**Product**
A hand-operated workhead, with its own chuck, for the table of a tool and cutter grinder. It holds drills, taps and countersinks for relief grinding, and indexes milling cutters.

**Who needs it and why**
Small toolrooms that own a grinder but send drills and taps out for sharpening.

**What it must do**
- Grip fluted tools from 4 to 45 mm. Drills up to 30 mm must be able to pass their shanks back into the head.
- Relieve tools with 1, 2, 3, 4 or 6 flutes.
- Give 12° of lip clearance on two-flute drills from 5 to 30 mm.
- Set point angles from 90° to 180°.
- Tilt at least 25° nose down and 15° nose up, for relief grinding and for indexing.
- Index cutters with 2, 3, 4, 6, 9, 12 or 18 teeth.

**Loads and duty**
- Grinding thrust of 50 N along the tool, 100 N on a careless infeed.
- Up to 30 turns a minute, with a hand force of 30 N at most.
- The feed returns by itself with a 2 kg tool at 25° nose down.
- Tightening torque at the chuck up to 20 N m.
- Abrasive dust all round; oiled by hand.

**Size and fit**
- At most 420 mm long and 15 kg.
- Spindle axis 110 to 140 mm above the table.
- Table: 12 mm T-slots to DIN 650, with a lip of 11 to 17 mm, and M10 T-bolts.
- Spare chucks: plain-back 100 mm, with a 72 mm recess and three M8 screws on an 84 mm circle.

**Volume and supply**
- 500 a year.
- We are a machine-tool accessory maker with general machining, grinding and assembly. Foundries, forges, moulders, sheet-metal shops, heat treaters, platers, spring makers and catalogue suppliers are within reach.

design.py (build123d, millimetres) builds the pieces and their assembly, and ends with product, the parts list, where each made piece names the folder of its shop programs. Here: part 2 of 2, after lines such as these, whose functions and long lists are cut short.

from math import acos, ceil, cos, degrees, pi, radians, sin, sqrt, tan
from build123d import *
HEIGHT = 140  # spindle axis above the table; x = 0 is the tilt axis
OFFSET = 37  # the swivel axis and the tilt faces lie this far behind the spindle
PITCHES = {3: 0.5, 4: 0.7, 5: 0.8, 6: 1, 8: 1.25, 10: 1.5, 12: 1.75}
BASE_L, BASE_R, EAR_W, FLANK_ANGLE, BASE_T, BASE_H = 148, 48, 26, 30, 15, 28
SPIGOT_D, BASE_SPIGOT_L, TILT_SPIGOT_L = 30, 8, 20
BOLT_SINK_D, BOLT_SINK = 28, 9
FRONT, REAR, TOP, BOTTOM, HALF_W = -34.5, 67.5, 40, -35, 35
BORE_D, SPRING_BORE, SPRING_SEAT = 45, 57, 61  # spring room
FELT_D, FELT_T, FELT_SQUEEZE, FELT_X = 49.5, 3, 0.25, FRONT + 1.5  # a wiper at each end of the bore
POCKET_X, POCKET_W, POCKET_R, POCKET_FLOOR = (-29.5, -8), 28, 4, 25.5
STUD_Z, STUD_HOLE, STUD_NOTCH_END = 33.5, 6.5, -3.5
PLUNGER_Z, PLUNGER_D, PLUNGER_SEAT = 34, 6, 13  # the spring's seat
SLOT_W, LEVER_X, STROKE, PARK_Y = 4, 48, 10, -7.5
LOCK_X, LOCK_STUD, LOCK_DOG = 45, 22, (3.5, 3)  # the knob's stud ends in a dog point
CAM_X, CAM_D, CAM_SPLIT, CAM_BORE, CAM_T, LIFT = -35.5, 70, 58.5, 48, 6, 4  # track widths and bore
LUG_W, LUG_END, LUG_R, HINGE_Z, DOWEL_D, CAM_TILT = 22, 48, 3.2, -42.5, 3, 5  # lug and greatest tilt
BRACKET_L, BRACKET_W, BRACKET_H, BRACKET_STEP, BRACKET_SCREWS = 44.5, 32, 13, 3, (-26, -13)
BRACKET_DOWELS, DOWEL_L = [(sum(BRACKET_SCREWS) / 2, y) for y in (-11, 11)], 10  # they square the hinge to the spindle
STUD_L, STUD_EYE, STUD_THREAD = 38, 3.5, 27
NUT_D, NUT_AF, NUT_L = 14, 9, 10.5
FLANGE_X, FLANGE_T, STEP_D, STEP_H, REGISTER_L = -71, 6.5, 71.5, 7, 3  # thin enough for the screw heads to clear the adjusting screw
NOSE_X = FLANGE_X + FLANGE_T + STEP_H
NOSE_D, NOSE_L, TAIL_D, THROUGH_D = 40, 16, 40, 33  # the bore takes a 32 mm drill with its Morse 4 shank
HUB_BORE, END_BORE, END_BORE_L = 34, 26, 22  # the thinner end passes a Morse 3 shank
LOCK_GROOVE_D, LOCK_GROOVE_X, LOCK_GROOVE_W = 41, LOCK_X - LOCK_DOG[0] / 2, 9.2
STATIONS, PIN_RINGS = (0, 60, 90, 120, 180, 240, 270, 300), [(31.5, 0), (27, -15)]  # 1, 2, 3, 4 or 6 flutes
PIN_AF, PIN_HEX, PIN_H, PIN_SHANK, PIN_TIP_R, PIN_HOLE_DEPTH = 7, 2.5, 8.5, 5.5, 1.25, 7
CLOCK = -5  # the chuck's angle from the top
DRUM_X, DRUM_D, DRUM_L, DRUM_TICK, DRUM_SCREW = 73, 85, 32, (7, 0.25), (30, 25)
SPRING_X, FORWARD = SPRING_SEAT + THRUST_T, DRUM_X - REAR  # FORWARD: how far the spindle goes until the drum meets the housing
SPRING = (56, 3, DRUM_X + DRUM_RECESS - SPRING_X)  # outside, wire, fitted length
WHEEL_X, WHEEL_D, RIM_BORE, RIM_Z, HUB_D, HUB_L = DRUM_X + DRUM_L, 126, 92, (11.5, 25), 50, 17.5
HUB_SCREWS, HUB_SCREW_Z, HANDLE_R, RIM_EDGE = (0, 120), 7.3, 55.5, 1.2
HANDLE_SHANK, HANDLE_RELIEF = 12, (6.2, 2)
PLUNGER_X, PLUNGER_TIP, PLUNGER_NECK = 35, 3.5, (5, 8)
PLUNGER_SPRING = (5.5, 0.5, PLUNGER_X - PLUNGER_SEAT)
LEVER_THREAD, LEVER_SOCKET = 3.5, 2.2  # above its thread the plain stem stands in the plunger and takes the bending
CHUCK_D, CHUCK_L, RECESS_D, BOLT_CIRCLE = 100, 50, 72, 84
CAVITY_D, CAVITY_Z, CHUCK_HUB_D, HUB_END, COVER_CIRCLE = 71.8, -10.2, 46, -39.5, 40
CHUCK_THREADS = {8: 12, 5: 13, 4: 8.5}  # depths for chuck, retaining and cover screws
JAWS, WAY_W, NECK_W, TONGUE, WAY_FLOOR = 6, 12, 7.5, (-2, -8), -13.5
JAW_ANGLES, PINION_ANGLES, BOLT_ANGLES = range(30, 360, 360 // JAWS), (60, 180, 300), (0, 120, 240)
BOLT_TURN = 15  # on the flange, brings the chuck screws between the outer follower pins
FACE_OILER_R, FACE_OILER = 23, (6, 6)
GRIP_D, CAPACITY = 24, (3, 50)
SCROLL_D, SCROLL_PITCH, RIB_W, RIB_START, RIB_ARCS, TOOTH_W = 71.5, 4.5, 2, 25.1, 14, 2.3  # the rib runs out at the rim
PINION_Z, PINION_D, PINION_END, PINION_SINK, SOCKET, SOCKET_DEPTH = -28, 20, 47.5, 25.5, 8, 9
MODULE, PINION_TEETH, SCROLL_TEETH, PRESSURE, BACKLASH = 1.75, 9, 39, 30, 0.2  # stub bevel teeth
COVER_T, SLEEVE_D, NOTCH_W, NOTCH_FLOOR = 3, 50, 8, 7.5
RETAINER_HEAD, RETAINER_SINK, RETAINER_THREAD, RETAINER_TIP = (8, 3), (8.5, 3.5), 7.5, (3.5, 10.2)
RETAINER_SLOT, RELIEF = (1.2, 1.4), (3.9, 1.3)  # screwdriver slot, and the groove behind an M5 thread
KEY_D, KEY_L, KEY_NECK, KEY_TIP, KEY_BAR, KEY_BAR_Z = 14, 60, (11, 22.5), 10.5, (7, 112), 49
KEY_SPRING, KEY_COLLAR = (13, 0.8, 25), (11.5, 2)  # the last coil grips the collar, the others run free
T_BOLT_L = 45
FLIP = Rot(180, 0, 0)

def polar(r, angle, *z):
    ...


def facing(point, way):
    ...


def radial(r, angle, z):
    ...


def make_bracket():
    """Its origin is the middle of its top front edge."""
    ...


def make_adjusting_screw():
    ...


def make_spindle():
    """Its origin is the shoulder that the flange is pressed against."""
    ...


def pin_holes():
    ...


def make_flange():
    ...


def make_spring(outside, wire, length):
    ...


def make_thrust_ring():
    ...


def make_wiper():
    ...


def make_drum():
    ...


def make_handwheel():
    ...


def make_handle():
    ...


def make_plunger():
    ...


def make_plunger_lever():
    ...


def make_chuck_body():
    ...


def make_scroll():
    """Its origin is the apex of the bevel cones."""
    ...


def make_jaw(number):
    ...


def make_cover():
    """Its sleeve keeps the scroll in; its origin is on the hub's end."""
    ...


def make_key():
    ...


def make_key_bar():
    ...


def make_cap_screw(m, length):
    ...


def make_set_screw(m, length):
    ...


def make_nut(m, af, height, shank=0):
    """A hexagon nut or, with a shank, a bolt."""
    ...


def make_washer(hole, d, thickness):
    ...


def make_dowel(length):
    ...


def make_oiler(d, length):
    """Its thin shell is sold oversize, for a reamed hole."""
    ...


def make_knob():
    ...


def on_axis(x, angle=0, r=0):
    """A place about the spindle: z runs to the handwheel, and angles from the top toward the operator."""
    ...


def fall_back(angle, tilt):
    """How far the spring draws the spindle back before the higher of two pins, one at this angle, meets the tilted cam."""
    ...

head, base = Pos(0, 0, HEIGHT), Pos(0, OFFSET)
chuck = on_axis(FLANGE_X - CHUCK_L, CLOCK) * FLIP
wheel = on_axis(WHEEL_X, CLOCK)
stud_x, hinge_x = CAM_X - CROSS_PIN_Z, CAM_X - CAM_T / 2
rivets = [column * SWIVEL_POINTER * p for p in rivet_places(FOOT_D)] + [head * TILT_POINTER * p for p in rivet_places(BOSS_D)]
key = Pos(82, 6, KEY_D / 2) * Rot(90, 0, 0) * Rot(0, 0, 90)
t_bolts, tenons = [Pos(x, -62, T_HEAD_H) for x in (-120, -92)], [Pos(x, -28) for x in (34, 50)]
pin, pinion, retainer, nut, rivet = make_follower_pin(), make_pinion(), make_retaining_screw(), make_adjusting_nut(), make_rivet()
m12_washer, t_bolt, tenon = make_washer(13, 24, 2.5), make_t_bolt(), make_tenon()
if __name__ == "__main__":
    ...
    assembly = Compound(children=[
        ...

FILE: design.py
        head * Pos(CAM_X - CAM_T, 0, BOTTOM) * make_bracket(),  # Cam bracket-1
        *[head * Pos(x, 0, BOTTOM - BRACKET_H) * FLIP * make_cap_screw(5, 20) for x in BRACKET_SCREWS],  # Bracket screw
        *[head * Pos(x, y, BOTTOM - DOWEL_L / 2) * make_dowel(DOWEL_L) for x, y in BRACKET_DOWELS],  # Bracket dowel
        head * facing((hinge_x, -BRACKET_W / 2, HINGE_Z), (0, 1, 0)) * make_dowel(BRACKET_W),  # Hinge pin-1
        on_axis(stud_x, 0, STUD_Z) * make_adjusting_screw(),  # Adjusting screw-1
        head * facing((stud_x, -DOWEL_L / 2, STUD_Z), (0, 1, 0)) * make_dowel(DOWEL_L),  # Cross pin-1
        on_axis(POCKET_X[0], 0, STUD_Z) * nut,  # Adjusting nut-1
        on_axis(POCKET_X[1], 0, STUD_Z) * FLIP * nut,  # Adjusting nut-2
        on_axis(PLUNGER_SEAT, 0, PLUNGER_Z) * make_spring(*PLUNGER_SPRING),  # Plunger spring-1
        on_axis(PLUNGER_X, 0, PLUNGER_Z) * make_plunger(),  # Plunger-1
        head * Pos(LEVER_X, 0, PLUNGER_Z - 2.5) * make_plunger_lever(),  # Plunger lever-1
        head * facing((LOCK_X, -LOCK_GROOVE_D / 2 - LOCK_STUD, 0), (0, -1, 0)) * make_knob(),  # Lock knob-1
        on_axis(NOSE_X) * make_spindle(),  # Spindle-1
        on_axis(FLANGE_X, CLOCK) * make_flange(),  # Flange-1
        *[on_axis(NOSE_X, CLOCK + a, PIN_RINGS[0][0]) * pin for a in (0, 180)],  # Follower pin
        *[on_axis(x) * make_wiper() for x in (FELT_X, SPRING_SEAT)],  # Felt wiper
        on_axis(SPRING_SEAT) * make_thrust_ring(),  # Thrust ring-1
        on_axis(SPRING_X) * make_spring(*SPRING),  # Return spring-1
        on_axis(DRUM_X) * make_drum(),  # Index drum-1
        on_axis(DRUM_X) * radial(TAIL_D / 2 + 12, *DRUM_SCREW) * make_set_screw(8, 12),  # Drum screw-1
        wheel * make_handwheel(),  # Handwheel-1
        *[wheel * radial(HUB_BORE / 2 + 8, a, HUB_SCREW_Z) * make_set_screw(8, 8) for a in HUB_SCREWS],  # Hub screw
        wheel * Pos(-HANDLE_R, 0, RIM_Z[1]) * make_handle(),  # Crank handle-1
        chuck * make_chuck_body(),  # Chuck body-1
        chuck * Pos(FACE_OILER_R, 0) * make_oiler(*FACE_OILER),  # Chuck oiler-1
        chuck * Pos(0, 0, PINION_Z) * make_scroll(),  # Scroll-1
        *[chuck * Pos(0, 0, PINION_Z) * Rot(0, 0, a) * Rot(0, 90, 0) * Rot(0, 0, 360 / PINION_TEETH) * pinion for a in PINION_ANGLES],  # Pinion
        *[chuck * Pos(polar(BOLT_CIRCLE / 2, a, RETAINER_SINK[1] - CHUCK_L)) * FLIP * retainer for a in PINION_ANGLES],  # Retaining screw
        chuck * Pos(0, 0, HUB_END) * make_cover(),  # Chuck cover-1
        *[chuck * Pos(polar(COVER_CIRCLE / 2, a, HUB_END - COVER_T)) * FLIP * make_cap_screw(4, 10) for a in BOLT_ANGLES],  # Cover screw
        chuck * Rot(0, 0, JAW_ANGLES[0]) * Pos(GRIP_D / 2, 0) * make_jaw(1),  # Jaw 1-1
        chuck * Rot(0, 0, JAW_ANGLES[1]) * Pos(GRIP_D / 2, 0) * make_jaw(2),  # Jaw 2-1
        chuck * Rot(0, 0, JAW_ANGLES[2]) * Pos(GRIP_D / 2, 0) * make_jaw(3),  # Jaw 3-1
        chuck * Rot(0, 0, JAW_ANGLES[3]) * Pos(GRIP_D / 2, 0) * make_jaw(4),  # Jaw 4-1
        chuck * Rot(0, 0, JAW_ANGLES[4]) * Pos(GRIP_D / 2, 0) * make_jaw(5),  # Jaw 5-1
        chuck * Rot(0, 0, JAW_ANGLES[5]) * Pos(GRIP_D / 2, 0) * make_jaw(6),  # Jaw 6-1
        *[on_axis(FLANGE_X + FLANGE_T, CLOCK + a + BOLT_TURN, BOLT_CIRCLE / 2) * make_cap_screw(8, 16) for a in BOLT_ANGLES],  # Chuck screw
        key * make_key(),  # Chuck key-1
        key * radial(0, 90, KEY_BAR_Z) * make_key_bar(),  # Key bar-1
        key * Pos(0, 0, KEY_NECK[1] - KEY_SPRING[2]) * make_spring(*KEY_SPRING),  # Key spring-1
        *[place * t_bolt for place in t_bolts],  # T-bolt
        *[place * make_washer(10.5, 20, 2) for place in t_bolts],  # T-bolt washer
        *[place * Pos(0, 0, T_BOLT_L - 12) * make_nut(10, 16, 8.4) for place in t_bolts],  # T-bolt nut
        *[place * tenon for place in tenons],  # Tenon
        *[place * Pos(0, 16, 4) * FLIP * make_cap_screw(4, 10) for place in tenons],  # Tenon screw
        *[Pos(-55 + 10 * k, -45, PIN_AF / 2) * Rot(0, 0, 180) * Rot(90, 0, 0) * pin for k in range(8)],  # Follower pin
    ])

    def made(name, material, finish, **more):
        return {name: {"folder": name.lower().replace(" ", "_").replace("-", "_"), "material": material, "finish": finish, **more}}

    def thread(d, z0, z1, male=True, at=(0, 0)):
        return {"male": male, "d": d, "pitch": PITCHES[d], "from": [*at, z0], "to": [*at, z1]}

    def unscrews(m, length):
        return {"pitch": PITCHES[m], "range": [0, round(360 * length / PITCHES[m])], "comes_out": True}

    def copies(name, count, first=1):
        return [f"{name}-{k}" for k in range(first, first + count)]

    def put(names, way, travel):
        return {"put": [names] if isinstance(names, str) else names, "from": list(way), "travel": travel}

    def nut_turn(tilt):
        return round(360 / PITCHES[6] * (STUD_Z - HINGE_Z) * tan(radians(tilt)))

    def outward(angle):
        return list(Vector(0, -sin(radians(angle)), cos(radians(angle))))

    IRON, C45, CASE, FREE = "cast iron", "steel C45", "case-hardening steel 16MnCr5", "free-cutting steel 11SMnPb30"
    ALLOY = "alloy steel 42CrMo4"  # bought quenched and tempered
    CREAM, BLACK, SATIN = "#e6e4d3 paint", "blackened steel", "satin chrome"
    X, Y, Z, AXIS = Vector(1, 0, 0), Vector(0, 1, 0), Vector(0, 0, 1), [0, 0, HEIGHT]
    jaws = [f"Jaw {n}-1" for n in range(1, JAWS + 1)]
    key_turn = 360 / SCROLL_PITCH * SCROLL_TEETH / PINION_TEETH  # degrees of the key for each mm of a jaw
    cam_back = degrees((FRONT - CAM_X) / (CAM_D / 2 - HINGE_Z))  # the cam's top meets the housing
    nut_range = [nut_turn(a) for a in (-cam_back, CAM_TILT)]
    kit = ["Chuck key-1", "Key bar-1", "Key spring-1", *copies("T-bolt", 2), *copies("T-bolt washer", 2), *copies("T-bolt nut", 2),
           *copies("Tenon", 2), *copies("Tenon screw", 2), *copies("Follower pin", 8, 3)]
    valley = max(range(180), key=lambda a: fall_back(a, 0))  # where one pin hands over to the other
    free = {"lock": 3 * 360, "index.slide": -STROKE}
    product = {
        "name": "Drill and tap relief grinding workhead",
        "yearly": 500,
        "pieces": {
            **made("Base", IRON, CREAM, threads=[thread(12, BOLT_SINK, BASE_H + BASE_SPIGOT_L, False)]), **made("Column", IRON, CREAM), **made("Housing", IRON, CREAM),
            **made("Swivel scale", C45, SATIN), **made("Tilt scale", C45, SATIN), **made("Index drum", C45, SATIN),
            **made("Swivel pointer", "aluminium 5052-H32", "aluminium"), **made("Tilt pointer", "aluminium 5052-H32", "aluminium"),
            **made("Cam", CASE, BLACK), **made("Cam bracket", C45, BLACK),
            **made("Adjusting screw", FREE, BLACK, threads=[thread(6, STUD_L - STUD_EYE - STUD_THREAD, STUD_L - STUD_EYE)]),
            **made("Adjusting nut", FREE, BLACK, threads=[thread(6, 0, NUT_L, False)]),
            **made("Plunger", ALLOY, "steel", threads=[{"male": False, "d": 3, "pitch": PITCHES[3], "from": [-PLUNGER_D / 2, 0, LEVER_X - PLUNGER_X],
                                                        "to": [PLUNGER_D / 2 - LEVER_SOCKET, 0, LEVER_X - PLUNGER_X]}]),
            **made("Plunger lever", ALLOY, BLACK, threads=[thread(3, 0, LEVER_THREAD)]),
            **made("Plunger spring", "spring steel", "steel"), **made("Return spring", "spring steel", BLACK), **made("Key spring", "spring steel", BLACK),
            **made("Felt wiper", "felt", "grey felt"), **made("Spindle", C45, "steel"), **made("Thrust ring", C45, BLACK),
            **made("Flange", C45, "steel", threads=[thread(5, FLANGE_T + STEP_H - PIN_HOLE_DEPTH, FLANGE_T + STEP_H, False, at) for at in pin_holes()]),
            **made("Follower pin", CASE, BLACK, threads=[thread(5, -PIN_SHANK, -RELIEF[1])]),
            **made("Handwheel", IRON, SATIN, threads=[thread(8, *RIM_Z, False, (-HANDLE_R, 0))]),
            **made("Crank handle", FREE, "chrome", threads=[thread(8, -HANDLE_SHANK, -HANDLE_RELIEF[1])]),
            **made("Chuck body", C45, "steel", threads=[thread(5, RETAINER_SINK[1] - CHUCK_L, CHUCK_THREADS[5] - CHUCK_L, False, polar(BOLT_CIRCLE / 2, a)) for a in PINION_ANGLES]),
            **made("Scroll", ALLOY, "steel"), **made("Pinion", CASE, "steel"), **made("Chuck cover", C45, "steel"),
            **made("Retaining screw", FREE, BLACK, threads=[thread(5, -RETAINER_THREAD, -RELIEF[1])]),
            **{name: piece for n in range(1, JAWS + 1) for name, piece in made(f"Jaw {n}", CASE, "steel").items()},
            **made("Chuck key", ALLOY, "steel"), **made("Key bar", ALLOY, "steel"), **made("Tenon", C45, BLACK),
            **{name: {"bought": size, "finish": BLACK} for name, size in {
                "Swivel bolt": "ISO4017 M12x55", "Swivel nut": "ISO4032 M12", "Clamp washer": "ISO7089 M12",
                "Bracket screw": "ISO4762 M5x20", "Bracket dowel": "ISO2338 3x10", "Cross pin": "ISO2338 3x10", "Scale screw": "ISO4026 M3x4",
                "Drum screw": "ISO4026 M8x12", "Hub screw": "ISO4026 M8x8", "Cover screw": "ISO4762 M4x10",
                "Chuck screw": "ISO4762 M8x16", "T-bolt nut": "ISO4032 M10",
                "T-bolt washer": "ISO7089 M10", "Tenon screw": "ISO4762 M4x10"}.items()},
            "Hinge pin": {"bought": "hardened dowel pin DIN 6325 3 x 32", "material": "steel", "finish": BLACK, "grams": 2},
            "T-bolt": {"bought": "T-slot bolt M10x45 for a 12 mm slot", "material": "steel", "finish": BLACK, "grams": 48, "threads": [thread(10, 4, T_BOLT_L)]},
            "Rivet": {"bought": "round-head drive rivet 2 x 5 with knurled shank, copper plated", "material": "steel", "finish": "copper", "grams": 0.2},
            "Spindle oiler": {"bought": "press-in ball oiler 8 x 10", "material": "brass", "finish": "brass", "grams": 2},
            "Chuck oiler": {"bought": "press-in ball oiler 6 x 6", "material": "brass", "finish": "brass", "grams": 1},
            "Lock knob": {"bought": "fluted knob 20 with steel stud M5x22, hardened dog point", "material": "steel", "finish": "black plastic", "grams": 9,
                          "threads": [thread(5, LOCK_DOG[1] - LOCK_STUD, 0)]},
            "Clamp lever": {"bought": "adjustable clamp lever 80 with steel stud M12x45", "material": "steel", "finish": "black paint", "grams": 190, "threads": [thread(12, -45, 0)]},
        },
        "bodies": {
            "base": ["Base-1"],
            "swivel nut": ["Swivel nut-1"],
            "column": ["Column-1", "Tilt scale-1", "Scale screw-2", "Swivel pointer-1", *copies("Rivet", 2), *copies("Clamp washer", 2)],
            "head": ["Housing-1", "Tilt pointer-1", *copies("Rivet", 2, 3), "Spindle oiler-1", "Cam bracket-1", *copies("Bracket screw", 2),
                     *copies("Bracket dowel", 2), "Hinge pin-1", "Plunger spring-1", "Felt wiper-1"],
            "thrust ring": ["Thrust ring-1", "Felt wiper-2", "Return spring-1"],
            "clamp lever": ["Clamp lever-1"], "knob": ["Lock knob-1"], "plunger": ["Plunger-1", "Plunger lever-1"],
            "cam": ["Cam-1"], "adjusting screw": ["Adjusting screw-1", "Cross pin-1"], "front nut": ["Adjusting nut-1"], "rear nut": ["Adjusting nut-2"],
            "spindle": ["Spindle-1", "Flange-1", *copies("Follower pin", 2), "Index drum-1", "Drum screw-1", "Handwheel-1",
                        *copies("Hub screw", 2), "Crank handle-1", "Chuck body-1", "Chuck oiler-1", "Chuck cover-1", *copies("Cover screw", 3),
                        *copies("Retaining screw", 3), *copies("Chuck screw", 3)],
            "scroll": ["Scroll-1"],
            **{f"pinion {n}": [f"Pinion-{n}"] for n in (1, 2, 3)},
            **{f"jaw {n}": [jaw] for n, jaw in enumerate(jaws, 1)},
        },
        "joins": [[a, b, "press"] for a, b in [
            ("Bracket dowel-1", "Cam bracket-1"), ("Bracket dowel-2", "Cam bracket-1"), ("Rivet-1", "Column-1"), ("Rivet-2", "Column-1"),
            ("Rivet-3", "Housing-1"), ("Rivet-4", "Housing-1"), ("Spindle oiler-1", "Housing-1"), ("Chuck oiler-1", "Chuck body-1"),
            ("Hinge pin-1", "Cam bracket-1"), ("Cross pin-1", "Adjusting screw-1"), ("Flange-1", "Spindle-1"),
            ("Key bar-1", "Chuck key-1"), ("Key spring-1", "Chuck key-1")]] + [[f"T-bolt washer-{n}", f"T-bolt-{n}", "rests"] for n in (1, 2)]
        + [["Crank handle-1", "Handwheel-1", "glue"], ["Plunger lever-1", "Plunger-1", "glue"]],  # screwed in with thread-locker
        "joints": [
            {"name": "swivel clamp", "type": "screw", "on": "base", "moves": "swivel nut", "at": [0, OFFSET, 0], "axis": Z, **unscrews(12, 14)},
            {"name": "swivel", "type": "hinge", "on": "base", "moves": "column", "at": [0, OFFSET, BASE_H], "axis": Z,
             "after": {"swivel clamp": 90}, "holds_by": ["Column-1", "Base-1"]},
            {"name": "tilt", "type": "hinge", "on": "column", "moves": "head", "at": [0, OFFSET, HEIGHT], "axis": Y, "range": [-32, 19],
             "after": {"tilt clamp": 90}, "holds_by": ["Housing-1", "Column-1"]},
            {"name": "tilt clamp", "type": "screw", "on": "head", "moves": "clamp lever", "at": AXIS, "axis": Y, **unscrews(12, 21)},
            {"name": "lock", "type": "screw", "on": "head", "moves": "knob", "at": [LOCK_X, 0, HEIGHT], "axis": -Y, **unscrews(5, 12)},
            {"name": "index", "type": "turn-slide", "on": "head", "moves": "plunger", "at": [LEVER_X, 0, HEIGHT + PLUNGER_Z], "axis": X,
             "range": {"slide": [-STROKE, 0], "turn": [0, 45]}, "after": {"index.slide": -STROKE}},
            # the spindle turns without end; its slide is not free, but set by the spring and the pins on the cam
            {"name": "spindle", "type": "turn-slide", "on": "head", "moves": "spindle", "at": AXIS, "axis": X,
             "range": {"slide": [-FORWARD, fall_back(valley, 0)], "turn": [-360, 0]}, "after": {**free, "spindle.turn": -valley - CLOCK},
             "holds_by": ["Lock knob-1", "Spindle-1"]},
            # the return spring keeps the thrust ring on its seat and drags it round
            {"name": "thrust ring", "type": "hinge", "on": "head", "moves": "thrust ring", "at": [SPRING_SEAT, 0, HEIGHT], "axis": X},
            # the rear nut pushes the cam out, and with it the spindle
            {"name": "relief", "type": "hinge", "on": "head", "moves": "rear nut", "at": [POCKET_X[1], 0, HEIGHT + STUD_Z], "axis": X, "range": nut_range,
             "after": {**free, "spindle.slide": fall_back(0, CAM_TILT)}, "holds_by": ["Adjusting nut-2", "Housing-1"]},
            {"name": "lock nut", "type": "hinge", "on": "head", "moves": "front nut", "at": [POCKET_X[0], 0, HEIGHT + STUD_Z], "axis": X},
            {"name": "adjusting screw", "type": "slide", "on": "head", "moves": "adjusting screw", "at": [stud_x, 0, HEIGHT + STUD_Z], "axis": X},
            {"name": "cam tilt", "type": "hinge", "on": "head", "moves": "cam", "at": [hinge_x, 0, HEIGHT + HINGE_Z], "axis": Y},
            # the key fits any pinion; the range is the chuck's capacity, and beyond it the jaws wind right out
            {"name": "key", "type": "hinge", "on": "spindle", "moves": "pinion 3", "at": [FLANGE_X - CHUCK_L - PINION_Z, 0, HEIGHT],
             "axis": outward(CLOCK - PINION_ANGLES[2]), "range": [round((d - GRIP_D) / 2 * key_turn) for d in CAPACITY]},
            *[{"name": f"pinion {n}", "type": "hinge", "on": "spindle", "moves": f"pinion {n}", "at": [FLANGE_X - CHUCK_L - PINION_Z, 0, HEIGHT],
               "axis": outward(CLOCK - a)} for n, a in enumerate(PINION_ANGLES[:2], 1)],
            {"name": "scroll", "type": "hinge", "on": "spindle", "moves": "scroll", "at": [FLANGE_X - CHUCK_L - PINION_Z, 0, HEIGHT], "axis": X},
            *[{"name": f"jaw {n}", "type": "slide", "on": "spindle", "moves": f"jaw {n}", "at": [FLANGE_X - CHUCK_L, 0, HEIGHT], "axis": outward(CLOCK - a)}
              for n, a in enumerate(JAW_ANGLES, 1)],
        ],
        "loops": [{"between": ["cam", "adjusting screw"], "type": "slot", "at": [stud_x, 0, HEIGHT + STUD_Z], "axis": Y, "along": Z}],
        "couples": [
            {"follows": "adjusting screw", "drive": "relief", "ratio": -PITCHES[6] / 360, "between": ["Adjusting screw-1", "Adjusting nut-2"]},
            # the front nut is turned by hand along with the rear one, then jammed against its wall of the pocket
            {"follows": "lock nut", "drive": "adjusting screw", "ratio": -360 / PITCHES[6], "between": ["Adjusting nut-1", "Adjusting screw-1"]},
            {"follows": "scroll", "drive": "key", "ratio": PINION_TEETH / SCROLL_TEETH, "between": ["Scroll-1", "Pinion-3"]},
            *[{"follows": f"pinion {n}", "drive": "scroll", "ratio": SCROLL_TEETH / PINION_TEETH, "between": [f"Pinion-{n}", "Scroll-1"]} for n in (1, 2)],
            *[{"follows": f"jaw {n}", "drive": "scroll", "ratio": SCROLL_PITCH / 360, "between": [jaw, "Scroll-1"]} for n, jaw in enumerate(jaws, 1)],
        ],
        "stops": [
            {"joint": "index.slide", "at": 0, "between": ["Plunger lever-1", "Housing-1"]},
            {"joint": "index.slide", "at": -STROKE, "between": ["Plunger lever-1", "Housing-1"]},
            {"joint": "spindle.slide", "at": -FORWARD, "between": ["Index drum-1", "Housing-1"]},
            {"joint": "spindle.slide", "at": fall_back(valley, 0), "between": ["Follower pin-1", "Cam-1"]},
            {"joint": "cam tilt", "at": cam_back, "between": ["Cam-1", "Housing-1"]},
            {"joint": "cam tilt", "at": -CAM_TILT, "between": ["Cam-1", "Cam bracket-1"]},
        ],
        "springs": [
            {"copy": "Return spring-1", "from": ["thrust ring", [SPRING_X, 0, HEIGHT]], "to": ["spindle", [SPRING_X + SPRING[2], 0, HEIGHT]]},
            {"copy": "Plunger spring-1", "from": ["head", [PLUNGER_SEAT, 0, HEIGHT + PLUNGER_Z]], "to": ["plunger", [PLUNGER_X, 0, HEIGHT + PLUNGER_Z]]},
        ],
        "order": [
            {"put": ["Base-1"]}, put("Swivel scale-1", Z, 30), put("Scale screw-1", Y, 10), put("Swivel bolt-1", -Z, 70),
            {"group": "column", "steps": [
                {"put": ["Column-1"]}, put("Tilt scale-1", -Y, 20), put("Scale screw-2", -Z, 10), put("Swivel pointer-1", -Y, 10),
                *[put(f"Rivet-{k + 1}", rivets[k].z_axis.direction, 10) for k in (0, 1)]]},
            put("@column", Z, 50), put("Clamp washer-1", Z, 20), put("Swivel nut-1", Z, 18),
            {"group": "adjusting screw", "steps": [{"put": ["Adjusting screw-1"]}, put("Cross pin-1", -Y, 15)]},
            {"group": "bracket", "steps": [{"put": ["Cam bracket-1"]}, put(copies("Bracket dowel", 2), Z, 10)]},
            {"group": "head", "steps": [
                {"put": ["Housing-1"]}, put("Felt wiper-1", -X, 10), put(["Spindle oiler-1", "Tilt pointer-1"], Z, 15),
                *[put(f"Rivet-{k + 1}", rivets[k].z_axis.direction, 10) for k in (2, 3)],
                put("Plunger spring-1", X, 60), put("Plunger-1", X, 40), put("Plunger lever-1", Z, 15),
                put(copies("Adjusting nut", 2), Z, 20), put("@adjusting screw", -X, 35), put("Cam-1", -Z, 10),
                put("@bracket", -Z, 20), put(copies("Bracket screw", 2), -Z, 25), put("Hinge pin-1", -Y, 40)]},
            put("@head", -Y, 80), put("Clamp washer-2", Y, 10), put("Clamp lever-1", Y, 50),
            {"group": "chuck", "steps": [
                {"put": ["Chuck body-1"]}, put("Chuck oiler-1", -X, 10),
                *[put(jaw, outward(CLOCK - a), 45) for jaw, a in zip(jaws, JAW_ANGLES)], put("Scroll-1", X, 45),
                *[put(f"Pinion-{n}", outward(CLOCK - a), 40) for n, a in enumerate(PINION_ANGLES, 1)],
                put(copies("Retaining screw", 3), X, 20), put("Chuck cover-1", X, 35), put(copies("Cover screw", 3), X, 20)]},
            {"group": "spindle", "steps": [
                {"put": ["Spindle-1"]}, put("Flange-1", -X, 25), put(copies("Follower pin", 2), X, 10), put("@chuck", -X, 15),
                put(copies("Chuck screw", 3), X, 25)]},
            put("@spindle", -X, 180), put("Felt wiper-2", X, 70), put("Thrust ring-1", X, 70), put("Return spring-1", X, 70), put("Index drum-1", X, 55),
            put("Drum screw-1", outward(DRUM_SCREW[0]), 30),
            {"group": "handwheel", "steps": [
                {"put": ["Handwheel-1"]}, put("Crank handle-1", X, 15),
                *[put(f"Hub screw-{n}", outward(CLOCK + a), 9) for n, a in enumerate(HUB_SCREWS, 1)]]},
            put("@handwheel", X, 25), put("Lock knob-1", -Y, 18),
            put("Chuck key-1", -Y, 30), put("Key bar-1", X, 70), put("Key spring-1", Y, 24),
            put([*copies("T-bolt", 2), *copies("Tenon", 2), *copies("Tenon screw", 2), *copies("Follower pin", 8, 3)], Z, 10),
            put(copies("T-bolt washer", 2), Z, T_BOLT_L + 1), put(copies("T-bolt nut", 2), Z, 15),
        ],
        "show": [
            {"move": {"key": round(-4 * key_turn)}, "seconds": 1},
            {"move": free, "seconds": 0.6},
            {"move": {"index.turn": 45, "spindle.slide": fall_back(-CLOCK, 0)}, "seconds": 0.3},
            {"move": {"relief": nut_turn(2), "spindle.slide": fall_back(-CLOCK, 2), "tilt": 0}, "seconds": 0.7},
            *[{"move": {"spindle.turn": -a - CLOCK, "spindle.slide": fall_back(a, 2)}, "seconds": 0.1, "steady": True} for a in range(10, 361, 10)],
        ],
        "spec": {
            "size": [376, None, 203],
            "work": [{"drive": "key", "by": "hand", "out": "jaw 1", "travel": (CAPACITY[1] - CAPACITY[0]) / 2, "newtons": 1500},
                     {"drive": "relief", "by": "finger", "out": "cam tilt", "travel": CAM_TILT + cam_back}],
            "loads": [{"on": "Jaw 1-1", "newtons": 100, "way": [1, 0, 0]}, {"joint": "key", "newton_metres": 20},
                      {"on": "Crank handle-1", "newtons": 30, "way": [0, 1, 0]}],
            "mates": [["Chuck body-1", "plain chuck 100"], ["Flange-1", "back plate 100"], ["T-bolt-1", "T-nut 12"]],
        },
        "part_of": "tool and cutter grinder", "beside": kit,  # in use the tenons and T-bolts fix the base to the grinder's table
    }
